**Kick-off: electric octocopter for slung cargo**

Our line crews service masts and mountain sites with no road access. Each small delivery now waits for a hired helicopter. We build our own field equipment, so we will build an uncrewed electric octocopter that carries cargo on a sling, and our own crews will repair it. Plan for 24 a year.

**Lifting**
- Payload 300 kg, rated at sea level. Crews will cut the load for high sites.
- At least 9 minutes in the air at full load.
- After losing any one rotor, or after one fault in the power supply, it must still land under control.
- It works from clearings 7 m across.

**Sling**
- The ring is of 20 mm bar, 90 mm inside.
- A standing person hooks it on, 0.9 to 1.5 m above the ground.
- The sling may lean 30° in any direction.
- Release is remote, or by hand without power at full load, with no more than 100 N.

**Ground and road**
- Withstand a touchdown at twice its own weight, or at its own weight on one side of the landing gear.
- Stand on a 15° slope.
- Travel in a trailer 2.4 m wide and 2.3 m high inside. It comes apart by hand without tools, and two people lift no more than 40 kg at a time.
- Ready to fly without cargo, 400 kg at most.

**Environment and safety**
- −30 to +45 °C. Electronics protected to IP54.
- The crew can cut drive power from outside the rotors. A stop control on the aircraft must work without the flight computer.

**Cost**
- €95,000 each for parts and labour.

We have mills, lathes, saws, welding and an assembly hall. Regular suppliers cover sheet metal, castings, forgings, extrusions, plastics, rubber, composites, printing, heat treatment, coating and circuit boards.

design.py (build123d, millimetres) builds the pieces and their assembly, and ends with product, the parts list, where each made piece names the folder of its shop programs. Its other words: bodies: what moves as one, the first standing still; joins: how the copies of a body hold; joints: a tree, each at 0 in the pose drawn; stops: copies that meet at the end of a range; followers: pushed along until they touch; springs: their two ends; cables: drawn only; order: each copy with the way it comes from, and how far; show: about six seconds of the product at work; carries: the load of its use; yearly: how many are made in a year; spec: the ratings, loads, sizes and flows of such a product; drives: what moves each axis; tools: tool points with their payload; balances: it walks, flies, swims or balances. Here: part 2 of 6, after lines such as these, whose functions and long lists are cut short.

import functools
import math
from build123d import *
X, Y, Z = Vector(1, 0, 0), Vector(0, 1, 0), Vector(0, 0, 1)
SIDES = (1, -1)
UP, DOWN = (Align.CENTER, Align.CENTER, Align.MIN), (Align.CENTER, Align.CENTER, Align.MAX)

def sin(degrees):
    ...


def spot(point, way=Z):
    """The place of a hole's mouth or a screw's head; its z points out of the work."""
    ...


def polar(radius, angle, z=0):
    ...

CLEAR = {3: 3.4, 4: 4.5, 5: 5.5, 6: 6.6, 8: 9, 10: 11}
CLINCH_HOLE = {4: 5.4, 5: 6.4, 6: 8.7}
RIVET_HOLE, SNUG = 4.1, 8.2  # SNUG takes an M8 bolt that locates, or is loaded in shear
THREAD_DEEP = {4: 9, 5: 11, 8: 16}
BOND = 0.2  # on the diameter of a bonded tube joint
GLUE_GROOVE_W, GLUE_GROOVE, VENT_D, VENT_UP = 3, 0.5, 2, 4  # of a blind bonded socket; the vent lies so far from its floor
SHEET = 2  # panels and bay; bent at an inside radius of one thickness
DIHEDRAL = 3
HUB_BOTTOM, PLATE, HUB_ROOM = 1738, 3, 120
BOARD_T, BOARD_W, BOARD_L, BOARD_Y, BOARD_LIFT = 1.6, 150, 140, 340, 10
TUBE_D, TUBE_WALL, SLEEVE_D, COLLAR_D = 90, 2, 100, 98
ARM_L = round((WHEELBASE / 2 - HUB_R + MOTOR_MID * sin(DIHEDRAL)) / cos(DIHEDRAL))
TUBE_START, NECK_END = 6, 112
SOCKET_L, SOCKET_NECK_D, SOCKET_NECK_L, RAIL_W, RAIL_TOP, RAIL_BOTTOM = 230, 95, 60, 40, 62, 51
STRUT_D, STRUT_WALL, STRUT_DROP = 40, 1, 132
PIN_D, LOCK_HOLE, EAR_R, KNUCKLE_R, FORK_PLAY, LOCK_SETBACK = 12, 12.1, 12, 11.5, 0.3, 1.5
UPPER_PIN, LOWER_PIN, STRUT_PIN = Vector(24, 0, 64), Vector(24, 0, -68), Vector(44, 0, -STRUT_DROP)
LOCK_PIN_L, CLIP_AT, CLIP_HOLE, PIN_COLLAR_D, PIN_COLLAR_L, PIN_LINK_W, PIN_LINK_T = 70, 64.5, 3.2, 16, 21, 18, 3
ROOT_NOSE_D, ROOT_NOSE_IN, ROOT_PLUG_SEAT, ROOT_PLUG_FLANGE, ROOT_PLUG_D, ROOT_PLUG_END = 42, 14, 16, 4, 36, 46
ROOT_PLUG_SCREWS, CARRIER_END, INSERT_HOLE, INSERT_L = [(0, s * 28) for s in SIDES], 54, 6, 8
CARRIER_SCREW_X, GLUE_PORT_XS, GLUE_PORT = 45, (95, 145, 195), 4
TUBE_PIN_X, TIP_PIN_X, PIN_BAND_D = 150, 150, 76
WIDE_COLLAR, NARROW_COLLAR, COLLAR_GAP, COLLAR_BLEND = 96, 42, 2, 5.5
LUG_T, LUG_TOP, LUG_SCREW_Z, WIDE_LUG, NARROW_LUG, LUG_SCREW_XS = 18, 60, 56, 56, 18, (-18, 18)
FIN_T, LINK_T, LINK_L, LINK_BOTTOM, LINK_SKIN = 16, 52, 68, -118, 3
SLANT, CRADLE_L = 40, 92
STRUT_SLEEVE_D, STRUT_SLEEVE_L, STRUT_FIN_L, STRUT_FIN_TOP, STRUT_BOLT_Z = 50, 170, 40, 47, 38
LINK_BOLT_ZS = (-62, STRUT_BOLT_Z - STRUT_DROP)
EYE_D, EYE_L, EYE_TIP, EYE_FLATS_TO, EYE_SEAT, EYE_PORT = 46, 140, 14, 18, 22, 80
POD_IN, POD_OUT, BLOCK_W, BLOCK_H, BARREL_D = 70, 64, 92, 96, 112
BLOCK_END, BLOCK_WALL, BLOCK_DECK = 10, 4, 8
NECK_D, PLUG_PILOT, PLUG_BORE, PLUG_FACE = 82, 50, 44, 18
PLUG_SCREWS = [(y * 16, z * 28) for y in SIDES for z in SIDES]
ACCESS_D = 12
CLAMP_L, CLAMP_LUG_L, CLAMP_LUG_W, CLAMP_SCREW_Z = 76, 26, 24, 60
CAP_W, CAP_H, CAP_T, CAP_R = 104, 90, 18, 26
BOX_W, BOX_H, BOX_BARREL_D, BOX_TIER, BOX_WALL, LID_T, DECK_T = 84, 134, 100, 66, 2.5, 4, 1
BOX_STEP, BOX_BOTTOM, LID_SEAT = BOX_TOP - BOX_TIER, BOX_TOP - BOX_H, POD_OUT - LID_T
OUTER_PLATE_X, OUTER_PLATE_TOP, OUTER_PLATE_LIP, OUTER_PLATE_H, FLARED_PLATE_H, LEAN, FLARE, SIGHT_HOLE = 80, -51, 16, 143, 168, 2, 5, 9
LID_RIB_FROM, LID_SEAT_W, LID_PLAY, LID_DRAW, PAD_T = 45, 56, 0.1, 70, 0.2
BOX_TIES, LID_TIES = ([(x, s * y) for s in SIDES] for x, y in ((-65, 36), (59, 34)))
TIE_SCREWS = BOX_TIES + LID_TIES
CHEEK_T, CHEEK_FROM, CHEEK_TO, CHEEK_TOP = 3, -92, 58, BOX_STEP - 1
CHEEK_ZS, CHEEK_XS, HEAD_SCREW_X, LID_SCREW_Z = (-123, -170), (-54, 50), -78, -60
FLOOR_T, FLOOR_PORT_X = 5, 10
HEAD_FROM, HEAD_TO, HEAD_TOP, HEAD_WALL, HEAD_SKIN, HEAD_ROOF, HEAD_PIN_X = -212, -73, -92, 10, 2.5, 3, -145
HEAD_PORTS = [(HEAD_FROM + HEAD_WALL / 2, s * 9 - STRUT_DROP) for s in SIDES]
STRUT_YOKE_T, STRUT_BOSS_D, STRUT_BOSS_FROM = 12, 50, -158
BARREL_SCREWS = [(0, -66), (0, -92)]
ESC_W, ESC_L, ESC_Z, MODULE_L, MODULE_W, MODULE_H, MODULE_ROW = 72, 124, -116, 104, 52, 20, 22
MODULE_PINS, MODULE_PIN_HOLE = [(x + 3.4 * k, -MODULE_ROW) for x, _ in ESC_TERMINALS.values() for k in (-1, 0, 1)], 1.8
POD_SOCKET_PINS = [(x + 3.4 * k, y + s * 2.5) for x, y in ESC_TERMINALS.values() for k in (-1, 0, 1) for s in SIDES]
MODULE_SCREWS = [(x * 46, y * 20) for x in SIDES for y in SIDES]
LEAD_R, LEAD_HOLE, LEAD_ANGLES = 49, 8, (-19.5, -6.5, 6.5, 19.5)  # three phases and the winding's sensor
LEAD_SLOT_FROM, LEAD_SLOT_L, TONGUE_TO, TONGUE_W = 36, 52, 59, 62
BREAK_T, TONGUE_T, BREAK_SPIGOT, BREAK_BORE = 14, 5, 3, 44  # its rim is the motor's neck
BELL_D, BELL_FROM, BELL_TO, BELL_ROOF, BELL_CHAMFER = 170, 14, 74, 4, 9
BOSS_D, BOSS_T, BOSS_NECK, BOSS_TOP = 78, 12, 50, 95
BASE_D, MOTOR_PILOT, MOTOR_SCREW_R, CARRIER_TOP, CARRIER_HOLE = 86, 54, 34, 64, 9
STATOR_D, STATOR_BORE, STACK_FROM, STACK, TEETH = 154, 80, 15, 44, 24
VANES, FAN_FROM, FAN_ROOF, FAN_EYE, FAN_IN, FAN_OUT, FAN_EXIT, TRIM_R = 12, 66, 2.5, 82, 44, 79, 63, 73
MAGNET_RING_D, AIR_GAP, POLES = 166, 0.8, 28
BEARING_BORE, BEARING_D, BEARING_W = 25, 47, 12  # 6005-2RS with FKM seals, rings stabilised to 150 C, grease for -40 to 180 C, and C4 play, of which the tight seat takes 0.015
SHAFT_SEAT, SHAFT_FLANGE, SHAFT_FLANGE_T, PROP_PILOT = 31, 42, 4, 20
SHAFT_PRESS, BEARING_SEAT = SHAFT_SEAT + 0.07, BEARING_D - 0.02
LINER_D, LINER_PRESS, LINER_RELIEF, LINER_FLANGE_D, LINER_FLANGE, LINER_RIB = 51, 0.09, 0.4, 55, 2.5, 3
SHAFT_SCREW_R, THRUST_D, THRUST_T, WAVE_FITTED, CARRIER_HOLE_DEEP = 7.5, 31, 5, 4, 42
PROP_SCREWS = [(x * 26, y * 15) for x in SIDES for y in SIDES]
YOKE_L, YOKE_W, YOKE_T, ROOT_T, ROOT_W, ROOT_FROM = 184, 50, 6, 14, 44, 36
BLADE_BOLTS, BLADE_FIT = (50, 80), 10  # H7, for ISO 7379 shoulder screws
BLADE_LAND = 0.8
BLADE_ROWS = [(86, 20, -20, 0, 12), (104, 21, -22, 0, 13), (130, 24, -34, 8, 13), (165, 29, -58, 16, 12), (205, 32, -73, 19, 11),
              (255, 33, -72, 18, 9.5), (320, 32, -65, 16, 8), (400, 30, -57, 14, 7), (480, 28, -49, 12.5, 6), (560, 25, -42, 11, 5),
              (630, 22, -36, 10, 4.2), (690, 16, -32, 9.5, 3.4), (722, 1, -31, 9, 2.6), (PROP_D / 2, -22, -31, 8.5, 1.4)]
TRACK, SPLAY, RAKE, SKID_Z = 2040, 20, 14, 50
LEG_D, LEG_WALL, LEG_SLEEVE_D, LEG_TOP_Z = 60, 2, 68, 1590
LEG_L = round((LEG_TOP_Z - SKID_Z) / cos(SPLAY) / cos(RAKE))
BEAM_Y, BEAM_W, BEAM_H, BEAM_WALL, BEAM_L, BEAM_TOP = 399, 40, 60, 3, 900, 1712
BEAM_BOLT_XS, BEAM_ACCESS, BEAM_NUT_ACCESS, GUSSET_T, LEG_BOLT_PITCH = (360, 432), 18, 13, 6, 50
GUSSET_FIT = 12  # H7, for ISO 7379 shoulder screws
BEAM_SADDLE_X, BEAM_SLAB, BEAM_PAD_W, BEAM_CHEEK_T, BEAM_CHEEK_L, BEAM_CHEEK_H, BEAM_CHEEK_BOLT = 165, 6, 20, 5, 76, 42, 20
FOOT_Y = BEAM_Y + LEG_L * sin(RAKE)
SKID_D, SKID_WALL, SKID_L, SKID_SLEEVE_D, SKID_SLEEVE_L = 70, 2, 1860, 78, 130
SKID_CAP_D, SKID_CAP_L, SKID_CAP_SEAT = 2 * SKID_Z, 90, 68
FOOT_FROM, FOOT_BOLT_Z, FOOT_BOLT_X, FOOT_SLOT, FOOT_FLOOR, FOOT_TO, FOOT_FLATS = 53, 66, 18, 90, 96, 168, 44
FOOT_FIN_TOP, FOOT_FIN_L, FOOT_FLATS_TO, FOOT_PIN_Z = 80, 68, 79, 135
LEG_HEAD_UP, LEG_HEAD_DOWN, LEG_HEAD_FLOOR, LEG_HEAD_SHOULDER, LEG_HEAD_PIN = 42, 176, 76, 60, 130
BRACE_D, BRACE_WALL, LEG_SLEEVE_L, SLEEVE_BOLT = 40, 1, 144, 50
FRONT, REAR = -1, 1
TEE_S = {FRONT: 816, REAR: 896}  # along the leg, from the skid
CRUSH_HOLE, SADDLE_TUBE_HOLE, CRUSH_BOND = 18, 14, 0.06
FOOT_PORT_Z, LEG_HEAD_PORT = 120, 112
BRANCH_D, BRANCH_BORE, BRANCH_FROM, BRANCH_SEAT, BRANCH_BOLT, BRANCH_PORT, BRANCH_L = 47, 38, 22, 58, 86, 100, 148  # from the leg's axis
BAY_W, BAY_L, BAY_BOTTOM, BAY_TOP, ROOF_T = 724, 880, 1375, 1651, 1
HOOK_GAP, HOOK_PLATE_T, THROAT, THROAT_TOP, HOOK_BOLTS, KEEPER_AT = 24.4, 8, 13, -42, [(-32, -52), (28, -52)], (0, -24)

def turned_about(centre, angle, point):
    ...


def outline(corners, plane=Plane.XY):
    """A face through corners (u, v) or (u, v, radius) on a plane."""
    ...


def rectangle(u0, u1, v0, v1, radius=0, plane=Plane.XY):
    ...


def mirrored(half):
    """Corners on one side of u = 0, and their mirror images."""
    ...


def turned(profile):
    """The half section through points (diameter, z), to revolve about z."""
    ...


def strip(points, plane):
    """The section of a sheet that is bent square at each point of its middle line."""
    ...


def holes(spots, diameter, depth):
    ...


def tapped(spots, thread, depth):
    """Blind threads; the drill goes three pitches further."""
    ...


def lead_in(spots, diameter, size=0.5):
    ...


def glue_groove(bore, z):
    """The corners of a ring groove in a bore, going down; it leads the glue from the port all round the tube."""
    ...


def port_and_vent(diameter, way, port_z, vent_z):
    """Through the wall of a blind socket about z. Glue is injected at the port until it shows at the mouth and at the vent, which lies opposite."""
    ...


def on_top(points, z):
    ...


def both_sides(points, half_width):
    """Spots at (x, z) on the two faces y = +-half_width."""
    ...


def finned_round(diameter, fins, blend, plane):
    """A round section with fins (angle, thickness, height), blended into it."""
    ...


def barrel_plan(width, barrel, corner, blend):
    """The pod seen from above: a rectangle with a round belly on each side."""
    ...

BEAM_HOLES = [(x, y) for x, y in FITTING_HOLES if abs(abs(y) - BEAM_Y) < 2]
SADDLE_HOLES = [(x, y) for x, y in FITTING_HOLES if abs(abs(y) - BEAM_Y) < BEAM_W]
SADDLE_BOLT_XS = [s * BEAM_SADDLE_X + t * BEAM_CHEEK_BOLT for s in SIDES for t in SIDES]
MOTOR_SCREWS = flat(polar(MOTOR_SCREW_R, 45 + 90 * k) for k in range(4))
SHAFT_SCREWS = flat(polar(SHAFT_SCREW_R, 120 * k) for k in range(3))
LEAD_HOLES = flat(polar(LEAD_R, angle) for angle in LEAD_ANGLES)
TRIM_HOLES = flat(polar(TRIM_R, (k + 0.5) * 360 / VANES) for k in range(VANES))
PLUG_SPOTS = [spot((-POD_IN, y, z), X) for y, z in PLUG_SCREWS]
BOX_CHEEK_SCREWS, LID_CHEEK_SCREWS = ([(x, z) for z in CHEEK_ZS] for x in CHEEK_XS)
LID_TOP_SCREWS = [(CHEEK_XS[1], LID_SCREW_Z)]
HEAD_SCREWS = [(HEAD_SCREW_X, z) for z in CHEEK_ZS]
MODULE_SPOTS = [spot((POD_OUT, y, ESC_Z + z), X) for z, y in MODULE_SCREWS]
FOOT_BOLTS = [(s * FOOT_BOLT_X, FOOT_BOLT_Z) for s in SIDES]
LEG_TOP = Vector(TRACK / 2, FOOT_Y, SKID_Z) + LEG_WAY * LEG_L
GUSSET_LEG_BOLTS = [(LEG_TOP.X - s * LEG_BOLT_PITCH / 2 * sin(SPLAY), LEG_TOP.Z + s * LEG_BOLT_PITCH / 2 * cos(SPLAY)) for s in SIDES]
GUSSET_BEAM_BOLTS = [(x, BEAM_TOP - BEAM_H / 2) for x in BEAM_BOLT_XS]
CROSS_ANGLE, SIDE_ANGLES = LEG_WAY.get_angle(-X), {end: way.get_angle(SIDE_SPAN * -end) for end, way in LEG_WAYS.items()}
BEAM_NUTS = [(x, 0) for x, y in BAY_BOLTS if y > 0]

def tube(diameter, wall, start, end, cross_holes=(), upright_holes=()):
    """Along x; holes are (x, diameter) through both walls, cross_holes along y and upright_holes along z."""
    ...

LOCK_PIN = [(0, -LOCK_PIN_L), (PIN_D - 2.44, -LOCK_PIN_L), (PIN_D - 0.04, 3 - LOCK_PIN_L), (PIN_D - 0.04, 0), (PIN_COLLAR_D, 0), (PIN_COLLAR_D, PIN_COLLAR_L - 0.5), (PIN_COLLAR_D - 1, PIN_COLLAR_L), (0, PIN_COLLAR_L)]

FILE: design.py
def make_lock_pin():
    """Its collar lies on z = 0, and holds the link clear of the arm's socket."""
    with BuildPart() as pin:
        revolve(turned(LOCK_PIN), Axis.Z)
        holes([spot((0, PIN_D / 2, -CLIP_AT), Y)], CLIP_HOLE, PIN_D)
        tapped([Pos(0, 0, PIN_COLLAR_L)], 6, 11)
    return pin.part


def pin_link(corners, pins):
    """Makes one handle of an arm's pins, so that the arm can't hang on one with another left out. x and y are the arm's x and z."""
    edge = PIN_LINK_W / 2
    with BuildPart() as link:
        extrude(outline([(UPPER_PIN.X + s * edge, UPPER_PIN.Z + edge, 8) for s in (-1, 1)] + corners), PIN_LINK_T)
        holes([Pos(pin.X, pin.Z, PIN_LINK_T) for pin in pins], CLEAR[6], PIN_LINK_T)
    return link.part


def make_pin_link():
    return pin_link([(LOWER_PIN.X + s * PIN_LINK_W / 2, LOWER_PIN.Z - PIN_LINK_W / 2, 8) for s in SIDES], (UPPER_PIN, LOWER_PIN))


def make_cranked_link():
    """On the side arms it takes the strut's pin too."""
    (inner, outer), (back, front) = ([pin.X + s * PIN_LINK_W / 2 for s in (-1, 1)] for pin in (LOWER_PIN, STRUT_PIN))
    knee, foot = LOWER_PIN.Z, STRUT_PIN.Z - PIN_LINK_W / 2
    return pin_link([(outer, knee + 14, 12), (front, knee, 16), (front, foot, 8), (back, foot, 8), (back, knee - 14, 8), (inner, knee - 6, 8)], (UPPER_PIN, LOWER_PIN, STRUT_PIN))


ARM_TILT = Rot(0, -DIHEDRAL, 0)
CARRIER_D = TUBE_D - 2 * TUBE_WALL - 0.5
CARRIER_INSERTS = [spot((x, y, ROOT_PLUG_SEAT), -Z) for x, y in ROOT_PLUG_SCREWS] + [ARM_TILT * spot((0, s * (CARRIER_D / 2 - 0.3), CARRIER_SCREW_X), s * Y) for s in SIDES]


def make_plug_carrier():
    """Lies in the arm's tube, and holds the plug square to the root fitting, from whose face z counts."""
    with BuildPart() as carrier:
        with Locations(ARM_TILT):
            Cylinder(CARRIER_D / 2, CARRIER_END, align=UP)
        split(bisect_by=Plane.XY.offset(ROOT_PLUG_SEAT))
        with BuildSketch(Plane(ARM_TILT).offset(ROOT_PLUG_SEAT + 6)):
            Circle(CARRIER_D / 2 - 2.5)
            with Locations(*((0, s * 33) for s in SIDES)):
                RectangleRounded(12, 22, 5, mode=Mode.SUBTRACT)
        extrude(amount=CARRIER_END, mode=Mode.SUBTRACT)
        holes([Pos(0, 0, CARRIER_END)], ROOT_PLUG_D + 0.6, CARRIER_END)
        holes([place * Pos(0, 0, 1) for place in CARRIER_INSERTS], INSERT_HOLE, INSERT_L + 4)
    return carrier.part


def make_arm_tube():
    return tube(TUBE_D, TUBE_WALL, TUBE_START, ARM_L - NECK_END, [(x, CLEAR[5]) for x in (CARRIER_SCREW_X, TUBE_PIN_X, ARM_L - TIP_PIN_X)])


INSERT_D = TUBE_D - 2 * TUBE_WALL - BOND
SLEEVE_FROM, SLEEVE_TO = TUBE_PIN_X - 15, SOCKET_L + 10
ROOT_SLEEVE = [(PIN_BAND_D + 2, SLEEVE_FROM), (INSERT_D - 2, SLEEVE_FROM), (INSERT_D, SLEEVE_FROM + 1), (INSERT_D, SLEEVE_TO - 1), (INSERT_D - 2, SLEEVE_TO), (INSERT_D - 4, SLEEVE_TO),
               (INSERT_D - 4, TUBE_PIN_X + 14), (PIN_BAND_D, TUBE_PIN_X + 10), (PIN_BAND_D, SLEEVE_FROM + 1)]


def make_root_sleeve():
    """Keeps the tube round at the socket's mouth; z runs along the arm."""
    with BuildPart() as sleeve:
        revolve(turned(ROOT_SLEEVE), Axis.Z)
        holes(both_sides([(0, TUBE_PIN_X)], INSERT_D / 2), 5, 8)
    return sleeve.part


PLUG_END = -NECK_END - CLAMP_L
TIP_PLUG = [(INSERT_D - 5, PLUG_END), (INSERT_D - 2, PLUG_END), (INSERT_D, PLUG_END + 1), (INSERT_D, -NECK_END), (TUBE_D, -NECK_END), (TUBE_D, 3 - NECK_END), (NECK_D, 7 - NECK_END),
            (NECK_D, -POD_IN), (PLUG_PILOT - 0.04, -POD_IN), (PLUG_PILOT - 0.04, 3.5 - POD_IN), (PLUG_PILOT - 1.04, 4 - POD_IN), (PLUG_BORE + 1, 4 - POD_IN), (PLUG_BORE, 3.5 - POD_IN),
            (PLUG_BORE, -POD_IN - PLUG_FACE), (PIN_BAND_D, -POD_IN - PLUG_FACE), (PIN_BAND_D, -TIP_PIN_X - 10), (INSERT_D - 5, -TIP_PIN_X - 14)]


def make_tip_plug():
    """Bonded into the tube; its bright neck carries the motor block. z runs along the arm from the motor's axis."""
    with BuildPart() as plug:
        revolve(turned(TIP_PLUG), Axis.Z)
        holes([Pos(-z, y, -POD_IN) for y, z in PLUG_SCREWS], 6, PLUG_FACE)
        holes(both_sides([(0, -TIP_PIN_X)], INSERT_D / 2), 5, 8)
    return plug.part


def make_tip_clamp():
    with BuildPart() as clamp:
        extrude(finned_round(COLLAR_D, [(270, CLAMP_LUG_W, CLAMP_SCREW_Z + 7)], 7, Plane.YZ), CLAMP_LUG_L / 2, both=True)
        Cylinder(COLLAR_D / 2, CLAMP_L, rotation=(0, 90, 0))
        holes([spot((CLAMP_L / 2, 0, 0), X)], TUBE_D, CLAMP_L)
        lead_in([spot((s * CLAMP_L / 2, 0, 0), s * X) for s in SIDES], TUBE_D)
        Box(CLAMP_L, COLLAR_GAP, COLLAR_D, align=DOWN, mode=Mode.SUBTRACT)
        holes([spot((0, CLAMP_LUG_W / 2, -CLAMP_SCREW_Z), Y)], CLEAR[5], CLAMP_LUG_W / 2)
        holes([spot((0, -CLAMP_LUG_W / 2, -CLAMP_SCREW_Z), -Y)], 5, CLAMP_LUG_W / 2)
        holes(both_sides([(0, 0)], COLLAR_D / 2), CLEAR[5], 8)
    return clamp.part


def lug_spots(xs, z):
    return [spot((x, LUG_T / 2, z), Y) for x in xs]


def collar_half(length, lug_length, screw_xs):
    """The other half is the same piece upside down: screws pass the upper lug, and hold in the lower."""
    with BuildPart() as half:
        Cylinder(COLLAR_D / 2, length, rotation=(0, 90, 0))
        extrude(finned_round(COLLAR_D, [(90, LUG_T, LUG_TOP), (270, LUG_T, LUG_TOP)], COLLAR_BLEND, Plane.YZ), lug_length / 2, both=True)
        holes([spot((length / 2, 0, 0), X)], TUBE_D, length)
        split(bisect_by=Plane.ZX.offset(COLLAR_GAP / 2))
        holes(lug_spots(screw_xs, LUG_SCREW_Z), CLEAR[4], LUG_T)
        holes(lug_spots(screw_xs, -LUG_SCREW_Z), 4, LUG_T)
    return half.part


def make_wide_collar():
    return collar_half(WIDE_COLLAR, WIDE_LUG, LUG_SCREW_XS)


def make_narrow_collar():
    return collar_half(NARROW_COLLAR, NARROW_LUG, (0,))


STRUT_START, STRUT_END = STRUT_PIN.X + EYE_SEAT + 1, ARM_L + HEAD_TO - 1
STRUT_BORE = STRUT_D + BOND


def make_strut():
    return tube(STRUT_D, STRUT_WALL, STRUT_START, STRUT_END, [(ARM_L + HEAD_PIN_X, CLEAR[5])])


STRUT_EYE = [(0, -EYE_TIP), (EYE_D - 8, -EYE_TIP), (EYE_D, 4 - EYE_TIP), (EYE_D, EYE_L - 0.5), (EYE_D - 1, EYE_L), (STRUT_BORE + 1, EYE_L), (STRUT_BORE, EYE_L - 0.5),
             *glue_groove(STRUT_BORE, EYE_PORT), (STRUT_BORE, EYE_SEAT), (0, EYE_SEAT)]


def make_strut_eye():
    """Lays the strut's 6.3 kN at peak thrust on the hub's horn; z runs along the strut from its pin. It is bonded with the arm pinned in a jig, so the three holes line up."""
    with BuildPart() as eye:
        revolve(turned(STRUT_EYE), Axis.Z)
        with BuildSketch(Plane.XY.offset(-EYE_TIP)):
            Circle(EYE_D)
            Rectangle(2 * EYE_TIP, RAIL_W, mode=Mode.SUBTRACT)
        extrude(amount=EYE_TIP + EYE_FLATS_TO, mode=Mode.SUBTRACT)
        holes([spot((0, RAIL_W / 2, 0), Y)], LOCK_HOLE, RAIL_W)
        port_and_vent(EYE_D, X, EYE_PORT, EYE_SEAT + VENT_UP)
    return eye.part


def make_strut_sleeve():
    with BuildPart() as sleeve:
        extrude(finned_round(STRUT_SLEEVE_D, [(90, FIN_T, STRUT_FIN_TOP)], 9, Plane.YZ), STRUT_FIN_L / 2, both=True)
        Cylinder(STRUT_SLEEVE_D / 2, STRUT_SLEEVE_L, rotation=(0, 90, 0))
        holes([spot((STRUT_SLEEVE_L / 2, 0, 0), X)], STRUT_BORE, STRUT_SLEEVE_L)
        lead_in([spot((s * STRUT_SLEEVE_L / 2, 0, 0), s * X) for s in SIDES], STRUT_BORE)
        holes([spot((0, FIN_T / 2, STRUT_BOLT_Z), Y)], CLEAR[6], FIN_T)
        holes([spot((0, 0, -STRUT_SLEEVE_D / 2), -Z)], GLUE_PORT, 7)  # the glue goes in here once the link has set the sleeve's place
    return sleeve.part


def over_sleeve():
    """The room that a link leaves for the strut's sleeve and its fin, seen along the arm."""
    with BuildSketch() as room:
        add(finned_round(STRUT_SLEEVE_D + 0.4, [(90, FIN_T, STRUT_FIN_TOP + 7)], 10, Plane.XY))
        fillet(room.vertices().group_by(Axis.Y)[-1], 6.5)
    return Plane.YZ.shift_origin((0, 0, -STRUT_DROP)) * room.sketch


def make_link_collar():
    """Half a wide collar with a leg down to the strut's sleeve; the other half is the same piece, turned end for end."""
    with BuildPart() as half:
        Cylinder(COLLAR_D / 2, WIDE_COLLAR, rotation=(0, 90, 0))
        extrude(finned_round(COLLAR_D, [(90, LUG_T, LUG_TOP), (270, LINK_T, -LINK_BOTTOM)], COLLAR_BLEND, Plane.YZ), LINK_L / 2, both=True)
        extrude(over_sleeve(), LINK_L, both=True, mode=Mode.SUBTRACT)
        holes([spot((WIDE_COLLAR / 2, 0, 0), X)], TUBE_D, WIDE_COLLAR)
        split(bisect_by=Plane.ZX.offset(COLLAR_GAP / 2))
        for s in SIDES:
            extrude(rectangle(*sorted((s * 7, s * (LINK_L / 2 - LINK_SKIN))), LINK_BOTTOM + 15, -COLLAR_D / 2, 6, Plane.XZ), LINK_SKIN - LINK_T / 2, mode=Mode.SUBTRACT)
        holes(lug_spots(LUG_SCREW_XS[1:], LUG_SCREW_Z), CLEAR[4], LUG_T)
        holes(lug_spots(LUG_SCREW_XS[:1], LUG_SCREW_Z), 4, LUG_T)
        holes([spot((0, LINK_T / 2, z), Y) for z in LINK_BOLT_ZS], CLEAR[6], LINK_T)
    return half.part


def make_slant_link():
    """Its cradle is bonded under the arm's tube; its fork leans outward, and takes the sleeve's fin."""
    top, cradle, toe, inner, outer = -35, -TUBE_D / 2 - 4, STRUT_BOLT_Z - STRUT_DROP + 2, SLANT - LINK_L / 2, SLANT + LINK_L / 2
    side = [(-CRADLE_L / 2, top), (-CRADLE_L / 2, cradle), (-LINK_L / 2, cradle, 7), (inner, toe, 12), (inner, LINK_BOTTOM),
            (outer, LINK_BOTTOM), (outer, toe, 12), (LINK_L / 2 - 4, top)]
    with BuildPart() as link:
        extrude(outline(side, Plane.XZ), LINK_T / 2, both=True)
        holes([spot((CRADLE_L, 0, 0), X)], TUBE_D + BOND, 2 * CRADLE_L)
        extrude(over_sleeve(), CRADLE_L, both=True, mode=Mode.SUBTRACT)
        wall = LINK_T / 2 - 4
        extrude(rectangle(-wall, wall, STRUT_FIN_TOP + 11 - STRUT_DROP, cradle - 1, 7, Plane.YZ), CRADLE_L, both=True, mode=Mode.SUBTRACT)
        holes([spot((SLANT, LINK_T / 2, LINK_BOLT_ZS[1]), Y)], CLEAR[6], LINK_T)
    return link.part


def make_strut_clamp():
    """The slim end of the four rear struts: a boss on a yoke that stands between the pod's cheeks."""
    top, bottom, leg = STRUT_BOSS_D / 2 + 2 - STRUT_DROP, BOX_BOTTOM + 2, BOX_W / 2 - 19
    with BuildPart() as clamp:
        yoke = mirrored([(BOX_W / 2, top, 6), (BOX_W / 2, bottom, 2), (leg, bottom, 2), (leg, -STRUT_DROP - STRUT_BOSS_D / 2 - 2, 9)])
        extrude(outline(yoke, Plane.YZ.offset(HEAD_TO)), -STRUT_YOKE_T)
        with Locations(spot((STRUT_BOSS_FROM, 0, -STRUT_DROP), X)):
            Cylinder(STRUT_BOSS_D / 2, HEAD_TO - STRUT_BOSS_FROM, align=UP)
        holes([spot((HEAD_TO, 0, -STRUT_DROP), X)], STRUT_BORE, HEAD_TO - STRUT_BOSS_FROM)
        lead_in([spot((STRUT_BOSS_FROM, 0, -STRUT_DROP), -X)], STRUT_BORE, 1)
        tapped(both_sides(HEAD_SCREWS, BOX_W / 2), 5, THREAD_DEEP[5])
        holes(both_sides([(HEAD_PIN_X, -STRUT_DROP)], STRUT_BOSS_D / 2), 5, 7)
        holes([spot(((HEAD_TO + STRUT_BOSS_FROM) / 2, 0, -STRUT_DROP - STRUT_BOSS_D / 2), -Z)], GLUE_PORT, 7)
    return clamp.part


def make_strut_head():
    """A box, open below, whose three walls hold the end of a forward strut."""
    bottom, inside = BOX_BOTTOM + 2, BOX_W / 2 - HEAD_SKIN
    with BuildPart() as head:
        extrude(rectangle(HEAD_FROM, HEAD_TO, -BOX_W / 2, BOX_W / 2, 2, Plane.XY.offset(bottom)), HEAD_TOP - bottom)
        for start, end in ((HEAD_FROM + HEAD_WALL, HEAD_PIN_X - 5), (HEAD_PIN_X + 5, HEAD_TO - HEAD_WALL)):
            extrude(rectangle(start, end, -inside, inside, 10, Plane.XY.offset(bottom)), HEAD_TOP - bottom - HEAD_ROOF, mode=Mode.SUBTRACT)
        holes([spot((HEAD_TO, 0, -STRUT_DROP), X)], STRUT_BORE, HEAD_TO - HEAD_FROM)
        lead_in([spot((HEAD_FROM, 0, -STRUT_DROP), -X)], STRUT_BORE, 1)
        tapped(both_sides(HEAD_SCREWS, BOX_W / 2), 5, THREAD_DEEP[5])
        holes(both_sides([(HEAD_PIN_X, -STRUT_DROP)] + HEAD_PORTS, BOX_W / 2), 5, BOX_W / 2 - 15)  # the strut's screws, and four glue ports
        holes([Pos(HEAD_PIN_X, 0, HEAD_TOP)], 5, HEAD_TOP + STRUT_DROP - 15)  # the middle wall's glue port
    return head.part

# ---------------------------------------------------------------- pod


def make_motor_block():
    top, inside = BLOCK_H / 2, BLOCK_W / 2 - BLOCK_WALL
    with BuildPart() as block:
        extrude(barrel_plan(BLOCK_W, BARREL_D, 4, 10), top, both=True)
        with BuildSketch(Plane.XY.offset(-top)):
            add(rectangle(BLOCK_END - POD_IN, POD_OUT - BLOCK_END, -inside, inside, 10))
            Circle(BARREL_D / 2 - BLOCK_WALL)
        extrude(amount=BLOCK_H - BLOCK_DECK, mode=Mode.SUBTRACT)
        holes([Pos(0, 0, top)], MOTOR_PILOT, BLOCK_DECK)
        lead_in([Pos(0, 0, top)], MOTOR_PILOT, 1)
        holes(on_top(MOTOR_SCREWS, top), CLEAR[8], BLOCK_DECK)
        extrude(rectangle(LEAD_SLOT_FROM, POD_OUT - BLOCK_END, -LEAD_SLOT_L / 2, LEAD_SLOT_L / 2, 6.5, Plane.XY.offset(top)), -BLOCK_DECK, mode=Mode.SUBTRACT)  # the motor's plug passes here
        holes([spot((-POD_IN, 0, 0), -X)], PLUG_PILOT, BLOCK_END)
        lead_in([spot((-POD_IN, 0, 0), -X)], PLUG_PILOT, 1)
        holes([place * Pos(0, 0, BLOCK_END) for place in PLUG_SPOTS], CLEAR[6], BLOCK_END)
        holes([spot((POD_OUT, y, z), X) for y, z in PLUG_SCREWS], ACCESS_D, BLOCK_END)  # the plug's screws and their driver pass here
        holes([spot((POD_OUT, 0, 0), X)], 6, BLOCK_END)
        tapped([spot((x, y, -top), -Z) for x, y in TIE_SCREWS], 5, 12)
        holes(both_sides([(0, 0)], BARREL_D / 2), 4, BLOCK_WALL + 1)
    return block.part


def make_end_cap():
    """Lies on z = 0; four pegs close the block's access holes."""
    with BuildPart() as cap:
        extrude(rectangle(-CAP_W / 2, CAP_W / 2, -CAP_H / 2, CAP_H / 2, CAP_R), CAP_T)
        fillet(cap.faces().sort_by(Axis.Z)[-1].edges(), 3)
        extrude(rectangle(-40, 40, -38, 38, 22), CAP_T - 3, mode=Mode.SUBTRACT)
        Cylinder(9, CAP_T - 1, align=UP)
        with Locations(*on_top(PLUG_SCREWS, -4)):
            Cylinder(ACCESS_D / 2 - 0.25, CAP_T + 2, align=UP)
        holes([Pos(0, 0, CAP_T)], CLEAR[6], CAP_T)
        lead_in([Pos(0, 0, CAP_T)], CLEAR[6], 3.45)
    return cap.part


def both_halves(half):
    """Corners on one side of v = 0, and their mirror images."""
    return half + [(u, -v, *rest) for u, v, *rest in half[::-1]]


def pod_box_section(belly):
    """An extrusion, a channel that opens outward: its corner blocks take the tie rods and the cheeks' screws."""
    inside, block = BOX_W / 2 - BOX_WALL, 31
    half = [(BOX_WALL - POD_IN, block, 2), (CHEEK_XS[0] + 6, block, 2), (CHEEK_XS[0] + 6, inside, 2), (LID_SEAT, inside), (LID_SEAT, BOX_W), (POD_OUT, BOX_W)]
    with BuildSketch() as section:
        add(barrel_plan(BOX_W, BOX_BARREL_D, 3, 10) if belly else rectangle(-POD_IN, POD_OUT, -BOX_W / 2, BOX_W / 2, 3))
        add(outline(both_halves(half)), mode=Mode.SUBTRACT)
        with Locations(*BOX_TIES):
            Circle(CLEAR[5] / 2, mode=Mode.SUBTRACT)
    return section.sketch


def make_pod_deck():
    """Bedded in sealant, it closes the step from the motor block to the narrower tier under it."""
    with BuildPart() as deck:
        extrude(barrel_plan(BLOCK_W, BARREL_D, 4, 10), DECK_T)
        extrude(rectangle(BLOCK_END - POD_IN, POD_OUT - BLOCK_END - 1, -37, 37, 10), DECK_T, mode=Mode.SUBTRACT)
        holes(on_top(TIE_SCREWS, DECK_T), CLEAR[5], DECK_T)
    return deck.part


def make_pod_barrel():
    """The upper tier of the controller's housing."""
    with BuildPart() as barrel:
        extrude(Pos(0, 0, BOX_STEP) * pod_box_section(belly=True), BOX_TIER)
        holes(both_sides(LID_TOP_SCREWS, BOX_W / 2), CLEAR[5], BOX_WALL)
        holes(both_sides(BARREL_SCREWS, BOX_BARREL_D / 2), 5, 12)
    return barrel.part


def make_pod_box():
    """The lower tier. In hover the controller's module loses 80 W and 15 W cross the motor's thermal break; lid, tiers and motor block shed them to the propeller's wash at 35 K."""
    with BuildPart() as box:
        extrude(Pos(0, 0, BOX_BOTTOM) * pod_box_section(belly=False), BOX_H - BOX_TIER)
        holes(both_sides(BOX_CHEEK_SCREWS, BOX_W / 2), 5, 12)
        holes(both_sides(LID_CHEEK_SCREWS, BOX_W / 2), CLEAR[5], BOX_WALL)
    return box.part


LID_RIB_Y = BOX_W / 2 - BOX_WALL - LID_PLAY


def pod_lid_section(stock=0):
    """The extrusion: two ribs enter the box, and take its screws and the outer tie rods. stock: what lies on the module's seat between them."""
    half = [(POD_OUT, BOX_W / 2, 3), (LID_SEAT, BOX_W / 2), (LID_SEAT, LID_RIB_Y), (LID_RIB_FROM, LID_RIB_Y, 2), (LID_RIB_FROM, LID_SEAT_W / 2, 2), (LID_SEAT - stock, LID_SEAT_W / 2)]
    with BuildSketch() as section:
        add(outline(both_halves(half)))
        with Locations(*LID_TIES):
            Circle(CLEAR[5] / 2, mode=Mode.SUBTRACT)
    return section.sketch


def make_pod_lid():
    """It carries the controller on a seat that is milled flat to 0.03 and left bare, and draws out with it until the plugs stand in the open."""
    with BuildPart() as lid:
        extrude(Pos(0, 0, BOX_BOTTOM) * pod_lid_section(), BOX_H)
        holes(both_sides(LID_CHEEK_SCREWS + LID_TOP_SCREWS, LID_RIB_Y), 5, LID_RIB_Y - LID_SEAT_W / 2)
        holes(MODULE_SPOTS, CLEAR[4], LID_T)
    return lid.part


def make_pod_floor():
    with BuildPart() as floor:
        extrude(rectangle(-POD_IN, POD_OUT, -BOX_W / 2, BOX_W / 2, 3), FLOOR_T)
        holes(on_top(TIE_SCREWS, FLOOR_T), CLEAR[5], FLOOR_T)
        holes([Pos(FLOOR_PORT_X, 0, FLOOR_T)], 12, FLOOR_T)  # M12 x 1.5 for a lamp or a breather
    return floor.part


def make_pod_cheek():
    with BuildPart() as cheek:
        extrude(rectangle(CHEEK_FROM, CHEEK_TO, BOX_BOTTOM + 2, CHEEK_TOP, 6), CHEEK_T)
        holes(on_top(BOX_CHEEK_SCREWS + LID_CHEEK_SCREWS + HEAD_SCREWS, CHEEK_T), CLEAR[5], CHEEK_T)
    return cheek.part


OUTER_PLATE_HALF = BOX_W / 2 + CHEEK_T + SHEET


def outer_plate_place(flare):
    return Pos(OUTER_PLATE_X, 0, OUTER_PLATE_TOP) * Rot(0, -flare, 0)


def outer_plate(height, flare):
    """The pod's outer face; the origin is the middle of its top edge. It stands clear of the lid and is open above and below, so the propeller's wash runs down between them."""
    upper, lower = ((outer_plate_place(flare).inverse() * Pos(x, 0, z)).position for x, z in LID_CHEEK_SCREWS)
    web, side, edge = -SHEET / 2, OUTER_PLATE_HALF - SHEET / 2, 8
    with BuildPart() as plate:
        extrude(strip([(-OUTER_PLATE_X, side), (web, side), (web, -side), (-OUTER_PLATE_X, -side)], Plane.XY), -height)
        wing = [(0, 0), (-OUTER_PLATE_LIP, 0, 3), (-OUTER_PLATE_LIP, upper.Z + 3 * edge, 10), (upper.X - edge, upper.Z + edge, 6), (lower.X - edge, -height, 5), (0, -height)]
        extrude(outline(wing, Plane.XZ), BOX_W, both=True, mode=Mode.INTERSECT)
        holes(both_sides([(screw.X, screw.Z) for screw in (upper, lower)], OUTER_PLATE_HALF), CLEAR[5], SHEET)
        holes([spot((0, y, ESC_Z + z - OUTER_PLATE_TOP), X) for z, y in MODULE_SCREWS], SIGHT_HOLE, SHEET)  # a key reaches the module's screws through them
    return plate.part


def make_outer_plate():
    return outer_plate(OUTER_PLATE_H, LEAN)


def make_flared_plate():
    """On the two forward side pods it runs on down, and guards the lamp."""
    return outer_plate(FLARED_PLATE_H, FLARE)


CHEEK_SPACER = [(0, 0), (12, 0), (13, 0.5), (13, BOX_W - 0.5), (12, BOX_W), (0, BOX_W)]


def make_cheek_spacer():
    """Joins the cheeks of the two pods that have no strut."""
    with BuildPart() as spacer:
        revolve(turned(CHEEK_SPACER), Axis.Z)
        tapped([spot((0, 0, 0), -Z), Pos(0, 0, BOX_W)], 5, THREAD_DEEP[5])
    return spacer.part


def make_controller_board():
    with BuildPart() as board:
        extrude(rectangle(-ESC_L / 2, ESC_L / 2, -ESC_W / 2, ESC_W / 2, 2), BOARD_T)
        holes(on_top(MODULE_SCREWS, BOARD_T), 3.2, BOARD_T)
        holes(on_top(MODULE_PINS + POD_SOCKET_PINS, BOARD_T), MODULE_PIN_HOLE, BOARD_T)
    return board.part


# ---------------------------------------------------------------- motor and propeller

def make_thermal_break():
    """Glass-cloth grade. With its four stainless screws it passes 0.2 W/K from the motor to the pod. Its tongue seals the leads, and comes off with the motor."""
    with BuildPart() as plate:
        with BuildSketch(Plane.XY.offset(-BREAK_T)) as plan:
            Circle(BASE_D / 2)
            add(rectangle(0, TONGUE_TO, -TONGUE_W / 2, TONGUE_W / 2, 6))
            fillet([v for v in plan.vertices() if abs(math.hypot(v.X, v.Y) - BASE_D / 2) < 0.01 and v.X > 0], 7)
        extrude(amount=TONGUE_T)
        Cylinder(BASE_D / 2, BREAK_T, align=DOWN)
        Cylinder((MOTOR_PILOT - 0.04) / 2, BREAK_T + BREAK_SPIGOT, align=DOWN)
        holes([Pos(0, 0, 0)], BREAK_BORE, BREAK_T + BREAK_SPIGOT)
        holes([Pos(0, 0, 0)], LINER_FLANGE_D, LINER_FLANGE + 0.1)
        lead_in([Pos(0, 0, 0)], LINER_FLANGE_D)
        holes(on_top(MOTOR_SCREWS, 0), CLEAR[8], BREAK_T)
        holes(on_top(LEAD_HOLES, 0), LEAD_HOLE, BREAK_T)
    return plate.part


UPPER_BEARING = CARRIER_TOP - BEARING_W
STATOR_CARRIER = [(LINER_D + LINER_RELIEF + 1, 0), (BASE_D - 1, 0), (BASE_D, 0.5), (BASE_D, STACK_FROM), (STATOR_BORE - 0.06, STACK_FROM), (STATOR_BORE - 0.06, CARRIER_TOP - 1), (STATOR_BORE - 2.06, CARRIER_TOP),
                  (LINER_D + 1, CARRIER_TOP), (LINER_D, CARRIER_TOP - 0.5), (LINER_D, BEARING_W + 2), (LINER_D + LINER_RELIEF, BEARING_W + 1), (LINER_D + LINER_RELIEF, 0.5)]


def make_stator_carrier():
    with BuildPart() as carrier:
        revolve(turned(STATOR_CARRIER), Axis.Z)
        tapped([spot((x, y, 0), -Z) for x, y in MOTOR_SCREWS], 8, 14)
        holes([Pos(polar((LINER_D + STATOR_BORE) / 4, 22.5 * (k + 0.5), CARRIER_TOP)) for k in range(16)], CARRIER_HOLE, CARRIER_HOLE_DEEP)  # lightening
    return carrier.part


LINER_TIGHT, LINER_FREE, LINER_SHOULDER = LINER_D + LINER_PRESS, LINER_D - LINER_RELIEF, BEARING_D - 5
LINER_RECESS = BEARING_W + LINER_RIB, UPPER_BEARING - LINER_RIB
BEARING_LINER = [(BEARING_SEAT + 1, -LINER_FLANGE), (LINER_FLANGE_D - 1.04, -LINER_FLANGE), (LINER_FLANGE_D - 0.04, 0.5 - LINER_FLANGE), (LINER_FLANGE_D - 0.04, 0), (LINER_TIGHT, 0),
                 (LINER_TIGHT, UPPER_BEARING - 2.5), (LINER_FREE, UPPER_BEARING - 1), (LINER_FREE, CARRIER_TOP - 0.5), (LINER_FREE - 1, CARRIER_TOP), (BEARING_SEAT + 1, CARRIER_TOP),
                 (BEARING_SEAT, CARRIER_TOP - 0.5), (BEARING_SEAT, UPPER_BEARING), (LINER_SHOULDER, UPPER_BEARING), (LINER_SHOULDER, LINER_RECESS[1]), (BEARING_D, LINER_RECESS[1]),
                 (BEARING_D, LINER_RECESS[0]), (LINER_SHOULDER, LINER_RECESS[0]), (LINER_SHOULDER, BEARING_W), (BEARING_SEAT, BEARING_W), (BEARING_SEAT, 0.5 - LINER_FLANGE)]


def make_bearing_liner():
    """Steel, so the bearings keep their fit when hot. The carrier is shrunk on between the two seats only, and grips up to 165 C; the flange takes the thrust and centres the motor."""
    with BuildPart() as liner:
        revolve(turned(BEARING_LINER), Axis.Z)
    return liner.part


MAGNET_TOP = STACK_FROM + STACK + 1
ROTOR_BELL = [(MAGNET_RING_D + 1.06, BELL_FROM), (BELL_D - 1, BELL_FROM), (BELL_D, BELL_FROM + 0.5), (BELL_D, BELL_TO - BELL_CHAMFER), (BELL_D - 2 * BELL_CHAMFER, BELL_TO),
              (BOSS_NECK, BELL_TO), (BOSS_NECK, BOSS_TOP - BOSS_T), (BOSS_D, BOSS_TOP - BOSS_T), (BOSS_D, BOSS_TOP),
              (SHAFT_FLANGE + 0.4, BOSS_TOP), (SHAFT_FLANGE + 0.4, BOSS_TOP - SHAFT_FLANGE_T), (SHAFT_SEAT + 2, BOSS_TOP - SHAFT_FLANGE_T), (SHAFT_SEAT, BOSS_TOP - SHAFT_FLANGE_T - 1), (SHAFT_SEAT, BELL_TO - BELL_ROOF),
              (FAN_EYE, BELL_TO - BELL_ROOF), (FAN_EYE, FAN_FROM), (MAGNET_RING_D - 6, FAN_FROM), (MAGNET_RING_D - 6, MAGNET_TOP), (MAGNET_RING_D + 0.06, MAGNET_TOP), (MAGNET_RING_D + 0.06, BELL_FROM + 0.5)]


def fan_channel(start):
    """The room between two vanes, from a radius outward; a vane thickens from 3 to 9, to take a trim screw."""
    corners = [turned_about((0, 0), 180 / VANES, (r, -1.5 - 3 * (r - FAN_IN) / (FAN_OUT - FAN_IN))) for r in (start, FAN_OUT)]
    return outline(both_halves([(*corner, 6.5) for corner in corners]), Plane.XY.offset(FAN_FROM))


def make_rotor_bell():
    """Its roof is a radial fan for either way of turning: it draws air up through the stator's slots and yoke, and lets it out at the rim."""
    with BuildPart() as bell:
        revolve(turned(ROTOR_BELL), Axis.Z)
        for start, top in ((FAN_IN, BELL_TO - FAN_ROOF), (FAN_EXIT, BELL_TO)):
            extrude([fan_channel(start).rotate(Axis.Z, k * 360 / VANES) for k in range(VANES)], top - FAN_FROM, mode=Mode.SUBTRACT)
        holes(on_top(TRIM_HOLES, BELL_TO), 4, BELL_TO - FAN_FROM)  # for the screws that balance the rotor
        holes(on_top(PROP_SCREWS, BOSS_TOP), 8, BOSS_T)
    return bell.part


SHAFT_SHOULDER = CARRIER_TOP + WAVE_FITTED  # the wave spring under it preloads both bearings, the way the thrust pulls
MOTOR_SHAFT = [(0, 0), (BEARING_BORE - 2, 0), (BEARING_BORE, 1), (BEARING_BORE, SHAFT_SHOULDER), (SHAFT_PRESS - 1, SHAFT_SHOULDER), (SHAFT_PRESS, SHAFT_SHOULDER + 1.5), (SHAFT_PRESS, BOSS_TOP - SHAFT_FLANGE_T),
               (SHAFT_FLANGE, BOSS_TOP - SHAFT_FLANGE_T), (SHAFT_FLANGE, BOSS_TOP), (PROP_PILOT - 0.04, BOSS_TOP), (PROP_PILOT - 0.04, BOSS_TOP + 4.5), (PROP_PILOT - 1.04, BOSS_TOP + 5), (0, BOSS_TOP + 5)]
SHAFT_HOLLOW, SHAFT_HOLLOW_DEEP = 15, 80


def make_motor_shaft():
    with BuildPart() as shaft:
        revolve(turned(MOTOR_SHAFT), Axis.Z)
        tapped([spot((x, y, 0), -Z) for x, y in SHAFT_SCREWS], 5, THREAD_DEEP[5])
        holes([Pos(0, 0, BOSS_TOP + 5)], SHAFT_HOLLOW, SHAFT_HOLLOW_DEEP)
    return shaft.part


def ring_profile(outside, bore, start, end):
    return [(bore, start), (outside - 1, start), (outside, start + 0.5), (outside, end - 0.5), (outside - 1, end), (bore, end)]


CRUSH_TUBE = ring_profile(CRUSH_HOLE - CRUSH_BOND, GUSSET_FIT, 0, BEAM_W)  # bonded in reamed holes in both walls of the beam, on which it bears
SADDLE_TUBE = ring_profile(SADDLE_TUBE_HOLE - CRUSH_BOND, SNUG, 0, BEAM_W)
HOOK_SPACER = ring_profile(12, CLEAR[6], 0, HOOK_GAP)
BEARING_SPACER = ring_profile(30, BEARING_BORE + 0.2, 0, UPPER_BEARING - BEARING_W - 0.2)


def ring(profile):
    with BuildPart() as part:
        revolve(turned(profile), Axis.Z)
    return part.part


def make_bearing_spacer():
    """Stands on the lower inner ring, and stops the upper one. It is 0.2 short, so the wave spring's preload still goes through the balls."""
    return ring(BEARING_SPACER)


def make_thrust_washer():
    """Lays the rotor's thrust on the lower bearing. Its three screws stand off the axis, so neither way of turning undoes them."""
    with BuildPart() as washer:
        Cylinder(THRUST_D / 2, THRUST_T, align=UP)
        holes(on_top(SHAFT_SCREWS, THRUST_T), CLEAR[5], THRUST_T)
    return washer.part


YOKE_BOLTS = [(s * x, 0) for s in SIDES for x in BLADE_BOLTS]


def make_propeller_yoke():
    with BuildPart() as yoke:
        extrude(rectangle(-YOKE_L / 2, YOKE_L / 2, -YOKE_W / 2, YOKE_W / 2, 10), YOKE_T)
        for x, _ in PROP_SCREWS[::2]:
            extrude(rectangle(x - 8, x + 8, 2 - YOKE_W / 2, YOKE_W / 2 - 2, 7), YOKE_T + ROOT_T)
        holes([Pos(0, 0, YOKE_T)], PROP_PILOT, YOKE_T)
        lead_in([spot((0, 0, 0), -Z)], PROP_PILOT, 1)
        holes(on_top(PROP_SCREWS, YOKE_T + ROOT_T), CLEAR[8], YOKE_T + ROOT_T)
        holes(on_top(YOKE_BOLTS, YOKE_T), BLADE_FIT, YOKE_T)
    return yoke.part


def make_yoke_plate():
    with BuildPart() as plate:
        extrude(rectangle(-YOKE_L / 2, YOKE_L / 2, -YOKE_W / 2, YOKE_W / 2, 10), YOKE_T)
        holes(on_top(PROP_SCREWS, YOKE_T), CLEAR[8], YOKE_T)
        holes(on_top(YOKE_BOLTS, YOKE_T), BLADE_FIT, YOKE_T)
    return plate.part


def blade_edges(row):
    """The middles of a section's leading and trailing edge."""
    radius, leading, trailing, pitch, _ = row
    return [Vector(radius, y, y * math.tan(math.radians(pitch))) for y in (leading, trailing)]


def aerofoil(row):
    """Thickest at three tenths of the chord, cambered where it is pitched, with a land at both edges."""
    (nose, tail), pitch, thickness = blade_edges(row), row[3], row[4] - BLADE_LAND
    camber = (row[1] - row[2]) * 0.03 * min(pitch / 9, 1)
    shares = (0, 0.02, 0.07, 0.16, 0.3, 0.5, 0.7, 0.87, 1)

    def skin(side):
        points = [nose + (tail - nose) * s + Z * (4 * camber * s * (1 - s) + side * (BLADE_LAND / 2 + 1.35 * thickness * math.sqrt(s) * (1 - s) ** 1.1)) for s in shares]
        return Edge.make_spline(points, parameters=[s ** 0.7 for s in shares])

    land = Z * BLADE_LAND / 2
    return Face(Wire([skin(1), Edge.make_line(tail + land, tail - land), skin(-1), Edge.make_line(nose - land, nose + land)]))


def make_anticlockwise_blade():
    # Bought: hollow carbon-epoxy prepreg with a solid root, which bears 210 MPa at peak thrust and has two reamed steel bushes; drawn as one solid
    with BuildPart() as blade:
        loft([aerofoil(row) for row in BLADE_ROWS])
        for side in SIDES:
            extrude(rectangle(ROOT_FROM, YOKE_L / 2, -ROOT_W / 2, ROOT_W / 2, 3), side * ROOT_T / 2, taper=2)
        holes(on_top([(x, 0) for x in BLADE_BOLTS], ROOT_T / 2), BLADE_FIT, ROOT_T)
    return blade.part


def make_clockwise_blade():
    with BuildPart() as blade:
        add(mirror(make_anticlockwise_blade(), Plane.XZ, mode=Mode.PRIVATE))
    return blade.part


# ---------------------------------------------------------------- landing gear


def make_gear_beam():
    """Lies across under the hub, in two saddles; the origin is the middle of its top."""
    hung = [(x, y - BEAM_Y) for x, y in BEAM_HOLES if y > 0]
    with BuildPart() as beam:
        with BuildSketch(Plane.YZ):
            add(rectangle(-BEAM_W / 2, BEAM_W / 2, -BEAM_H, 0, BEAM_WALL + 1))
            add(rectangle(BEAM_WALL - BEAM_W / 2, BEAM_W / 2 - BEAM_WALL, BEAM_WALL - BEAM_H, -BEAM_WALL, 1), mode=Mode.SUBTRACT)
        extrude(amount=BEAM_L / 2, both=True)
        holes(on_top(hung, 0), CLEAR[8], BEAM_WALL)
        holes([spot((x, y, -BEAM_H), -Z) for x, y in hung], BEAM_ACCESS, BEAM_WALL)  # the screws and their driver pass here
        holes(on_top(BEAM_NUTS, 0), BEAM_NUT_ACCESS, BEAM_WALL)  # the nuts that carry the bay are pressed in through these
        holes(on_top(BEAM_NUTS, BEAM_WALL - BEAM_H), CLINCH_HOLE[6], BEAM_WALL)
        holes([spot((s * x, BEAM_W / 2, -BEAM_H / 2), Y) for x in BEAM_BOLT_XS for s in SIDES], CRUSH_HOLE, BEAM_W)
        holes([spot((x, BEAM_W / 2, -BEAM_H / 2), Y) for x in SADDLE_BOLT_XS], SADDLE_TUBE_HOLE, BEAM_W)
    return beam.part


SADDLE_SLOT = BEAM_W + BOND / 2
SADDLE_GRIP = SADDLE_SLOT + 2 * BEAM_CHEEK_T


def make_right_beam_saddle():
    """Straddles the beam, bonded and bolted through both its walls, and hangs on all four screws of a root fitting, 74 apart fore and aft. The origin lies on the beam's top."""
    screws = [(x - BEAM_SADDLE_X, y - BEAM_Y) for x, y in SADDLE_HOLES if x > 0 and y > 0]
    side, rise = SADDLE_GRIP / 2, HUB_BOTTOM - BEAM_TOP
    ear = [(25, -side, 9), (25, -49, 11), (46, -49, 9), (66, -3, 11), (66, side, 5)]
    with BuildPart() as saddle:
        extrude(outline(ear + [(-x, -y, r) for x, y, r in ear], Plane.XY.offset(-BEAM_WALL)), BEAM_WALL + BEAM_SLAB)
        with BuildSketch():  # a pad on each side of the fitting's keel
            for inner, outer in zip(screws[:2], screws[2:]):
                SlotCenterPoint((Vector(inner) + outer) / 2, outer, BEAM_PAD_W)
        extrude(amount=rise)
        Box(BEAM_CHEEK_L, SADDLE_GRIP, BEAM_CHEEK_H, align=DOWN)
        Box(BEAM_L, SADDLE_SLOT, BEAM_CHEEK_H, align=DOWN, mode=Mode.SUBTRACT)
        holes(on_top(screws, rise), CLEAR[8], rise + BEAM_WALL)
        holes([spot((s * BEAM_CHEEK_BOLT, side, -BEAM_H / 2), Y) for s in SIDES], SNUG, SADDLE_GRIP)
    return saddle.part


def make_left_beam_saddle():
    with BuildPart() as saddle:
        add(mirror(make_right_beam_saddle(), Plane.YZ, mode=Mode.PRIVATE))
    return saddle.part


def make_saddle_tube():
    return ring(SADDLE_TUBE)


def make_crush_tube():
    return ring(CRUSH_TUBE)


def make_leg_gusset():
    """x and y are the aircraft's x and z, from the top of the leg."""
    corners = [(340, BEAM_TOP, 8), (465, BEAM_TOP, 25), (520, 1655, 30), (514, 1556, 14), (421, 1522, 14), (367, 1582, 20), (367, BAY_TOP + 2, 2), (340, BAY_TOP + 2, 4)]
    with BuildPart() as gusset:
        extrude(outline([(x - LEG_TOP.X, z - LEG_TOP.Z, r) for x, z, r in corners]), GUSSET_T)
        holes(on_top([(x - LEG_TOP.X, z - LEG_TOP.Z) for x, z in GUSSET_LEG_BOLTS + GUSSET_BEAM_BOLTS], GUSSET_T), GUSSET_FIT, GUSSET_T)
    return gusset.part


LEG_BORE = LEG_D + BOND
LEG_HEAD = [(LEG_BORE + 1, -LEG_HEAD_DOWN), (LEG_SLEEVE_D - 1, -LEG_HEAD_DOWN), (LEG_SLEEVE_D, 0.5 - LEG_HEAD_DOWN), (LEG_SLEEVE_D, LEG_HEAD_UP - 1), (LEG_SLEEVE_D - 2, LEG_HEAD_UP), (0, LEG_HEAD_UP),
            (0, -LEG_HEAD_FLOOR), (LEG_BORE, -LEG_HEAD_FLOOR), *glue_groove(LEG_BORE, -LEG_HEAD_PORT), (LEG_BORE, 0.5 - LEG_HEAD_DOWN)]


def make_leg_head():
    """z runs up the leg; its two flats lean by the rake and lie between the gussets."""
    raked = Rot(0, -RAKE, 0)
    with BuildPart() as head:
        revolve(turned(LEG_HEAD), Axis.Z)
        for s in SIDES:
            with Locations(raked * Pos(s * (BEAM_W / 2 + 25), 0, -LEG_HEAD_SHOULDER)):
                Box(50, 100, 150, align=UP, mode=Mode.SUBTRACT)
        holes([raked * spot((BEAM_W / 2, 0, s * LEG_BOLT_PITCH / 2), X) for s in SIDES], GUSSET_FIT, BEAM_W)
        holes([spot((LEG_SLEEVE_D / 2, 0, -LEG_HEAD_PIN), X)], SNUG, LEG_SLEEVE_D)
        port_and_vent(LEG_SLEEVE_D, Y, -LEG_HEAD_PORT, -LEG_HEAD_FLOOR - VENT_UP)
    return head.part


LEG_FROM, LEG_TO = FOOT_FLOOR, LEG_L - LEG_HEAD_FLOOR  # both ends bear on the sockets' floors


def leg(end):
    return tube(LEG_D, LEG_WALL, LEG_FROM, LEG_TO, [(FOOT_PIN_Z, SNUG), (LEG_L - LEG_HEAD_PIN, SNUG)], [(TEE_S[end] - SLEEVE_BOLT, SNUG)])


def make_front_leg():
    return leg(FRONT)


def make_rear_leg():
    return leg(REAR)


LEG_FOOT = [(0, FOOT_FROM), (LEG_SLEEVE_D - 4, FOOT_FROM), (LEG_SLEEVE_D, FOOT_FROM + 2), (LEG_SLEEVE_D, FOOT_TO - 0.5), (LEG_SLEEVE_D - 1, FOOT_TO), (LEG_BORE + 1, FOOT_TO),
            (LEG_BORE, FOOT_TO - 0.5), *glue_groove(LEG_BORE, FOOT_PORT_Z), (LEG_BORE, FOOT_FLOOR), (0, FOOT_FLOOR)]


def make_leg_foot():
    """z runs up the leg from the skid's axis; its fork straddles the skid sleeve's fin."""
    with BuildPart() as foot:
        revolve(turned(LEG_FOOT), Axis.Z)
        Box(100, FIN_T + 0.2, FOOT_SLOT, align=UP, mode=Mode.SUBTRACT)
        with Locations(*((0, s * (FOOT_FLATS / 2 + 10), 0) for s in SIDES)):
            Box(100, 20, FOOT_FLATS_TO, align=UP, mode=Mode.SUBTRACT)
        holes([spot((x, FOOT_FLATS / 2, z), Y) for x, z in FOOT_BOLTS], SNUG, FOOT_FLATS)
        holes([spot((LEG_SLEEVE_D / 2, 0, FOOT_PIN_Z), X)], SNUG, LEG_SLEEVE_D)
        port_and_vent(LEG_SLEEVE_D, Y, FOOT_PORT_Z, FOOT_FLOOR + VENT_UP)
    return foot.part


SKID_SLEEVE_X = round(FOOT_BOLT_Z * sin(RAKE))
SKID_BOLT_X = SKID_SLEEVE_X + SLEEVE_BOLT


def make_skid_sleeve():
    with BuildPart() as sleeve:
        extrude(finned_round(SKID_SLEEVE_D, [(90, FIN_T, FOOT_FIN_TOP)], 9, Plane.YZ.offset(SKID_SLEEVE_X)), FOOT_FIN_L / 2, both=True)
        with Locations((SKID_SLEEVE_X, 0, 0)):
            Cylinder(SKID_SLEEVE_D / 2, SKID_SLEEVE_L, rotation=(0, 90, 0))
        mouths = [spot((SKID_SLEEVE_X + s * SKID_SLEEVE_L / 2, 0, 0), s * X) for s in SIDES]
        holes(mouths[:1], SKID_D + BOND, SKID_SLEEVE_L)
        lead_in(mouths, SKID_D + BOND)
        holes([Rot(0, RAKE, 0) * spot((x, FIN_T / 2, z), Y) for x, z in FOOT_BOLTS], SNUG, FIN_T)
        holes([spot((SKID_BOLT_X, SKID_SLEEVE_D / 2, 0), Y)], SNUG, SKID_SLEEVE_D)  # a bolt places and clocks it on the skid
        holes([spot((SKID_SLEEVE_X, 0, -SKID_SLEEVE_D / 2), -Z)], GLUE_PORT, 6)
    return sleeve.part


def make_skid():
    return tube(SKID_D, SKID_WALL, -SKID_L / 2, SKID_L / 2, [(s * (FOOT_Y - SKID_BOLT_X), SNUG) for s in SIDES])

def make_skid_cap():
    with BuildPart() as cap:
        revolve(turned([(SKID_D, 0), (SKID_CAP_D, 0), (SKID_CAP_D - 3, SKID_CAP_L - 26, 30), (44, SKID_CAP_L, 14), (0, SKID_CAP_L), (0, SKID_CAP_SEAT), (SKID_D, SKID_CAP_SEAT)]), Axis.Z)
    return cap.part


def leg_sleeve_profile(bore):
    half = LEG_SLEEVE_L / 2
    return [(LEG_BORE + 1, -half), (LEG_SLEEVE_D - 1, -half), (LEG_SLEEVE_D, 0.5 - half), (LEG_SLEEVE_D, half - 0.5), (LEG_SLEEVE_D - 1, half), (LEG_BORE + 1, half),
            (bore, half - (LEG_BORE + 1 - bore) / 2), (bore, (LEG_BORE + 1 - bore) / 2 - half)]


def make_leg_sleeve():
    """The run of a tee; z runs up the leg. Two branches are TIG-welded on it in a jig, and it is then bored to size."""
    with BuildPart() as sleeve:
        revolve(turned(leg_sleeve_profile(LEG_BORE)), Axis.Z)
        holes([spot((0, LEG_SLEEVE_D / 2, -SLEEVE_BOLT), Y)], SNUG, LEG_SLEEVE_D)  # a bolt places and clocks it on the leg
        holes([spot((0, LEG_SLEEVE_D / 2, 0), Y)], GLUE_PORT, 6)
    return sleeve.part


BRACE_BORE = BRACE_D + BOND
BRANCH = [(BRANCH_BORE, BRANCH_FROM), (BRANCH_D, BRANCH_FROM), (BRANCH_D, BRANCH_L - 0.5), (BRANCH_D - 1, BRANCH_L), (BRACE_BORE + 1, BRANCH_L), (BRACE_BORE, BRANCH_L - 0.5),
          *glue_groove(BRACE_BORE, BRANCH_PORT), (BRACE_BORE, BRANCH_SEAT), (BRANCH_BORE, BRANCH_SEAT)]


def branch(angle):
    """Coped to the sleeve; z runs along the brace from the leg's axis, which rises at this angle toward x."""
    with BuildPart() as stub:
        revolve(turned(BRANCH), Axis.Z)
        Cylinder(LEG_SLEEVE_D / 2, LEG_SLEEVE_L, rotation=(0, angle, 0), mode=Mode.SUBTRACT)
        holes([spot((0, BRANCH_D / 2, BRANCH_BOLT), Y)], CLEAR[5], BRANCH_D)
        holes([spot((BRANCH_D / 2, 0, BRANCH_PORT), X)], GLUE_PORT, 6)  # a screw closes the port
    return stub.part


def make_cross_branch():
    return branch(CROSS_ANGLE)


def make_front_branch():
    return branch(SIDE_ANGLES[FRONT])


def make_rear_branch():
    return branch(SIDE_ANGLES[REAR])


def brace_reach(half_span):
    return math.floor(half_span - BRANCH_SEAT - 0.5)


def brace(half_span):
    end = brace_reach(half_span)
    return tube(BRACE_D, BRACE_WALL, -end, end, [(s * (half_span - BRANCH_BOLT), CLEAR[5]) for s in SIDES])
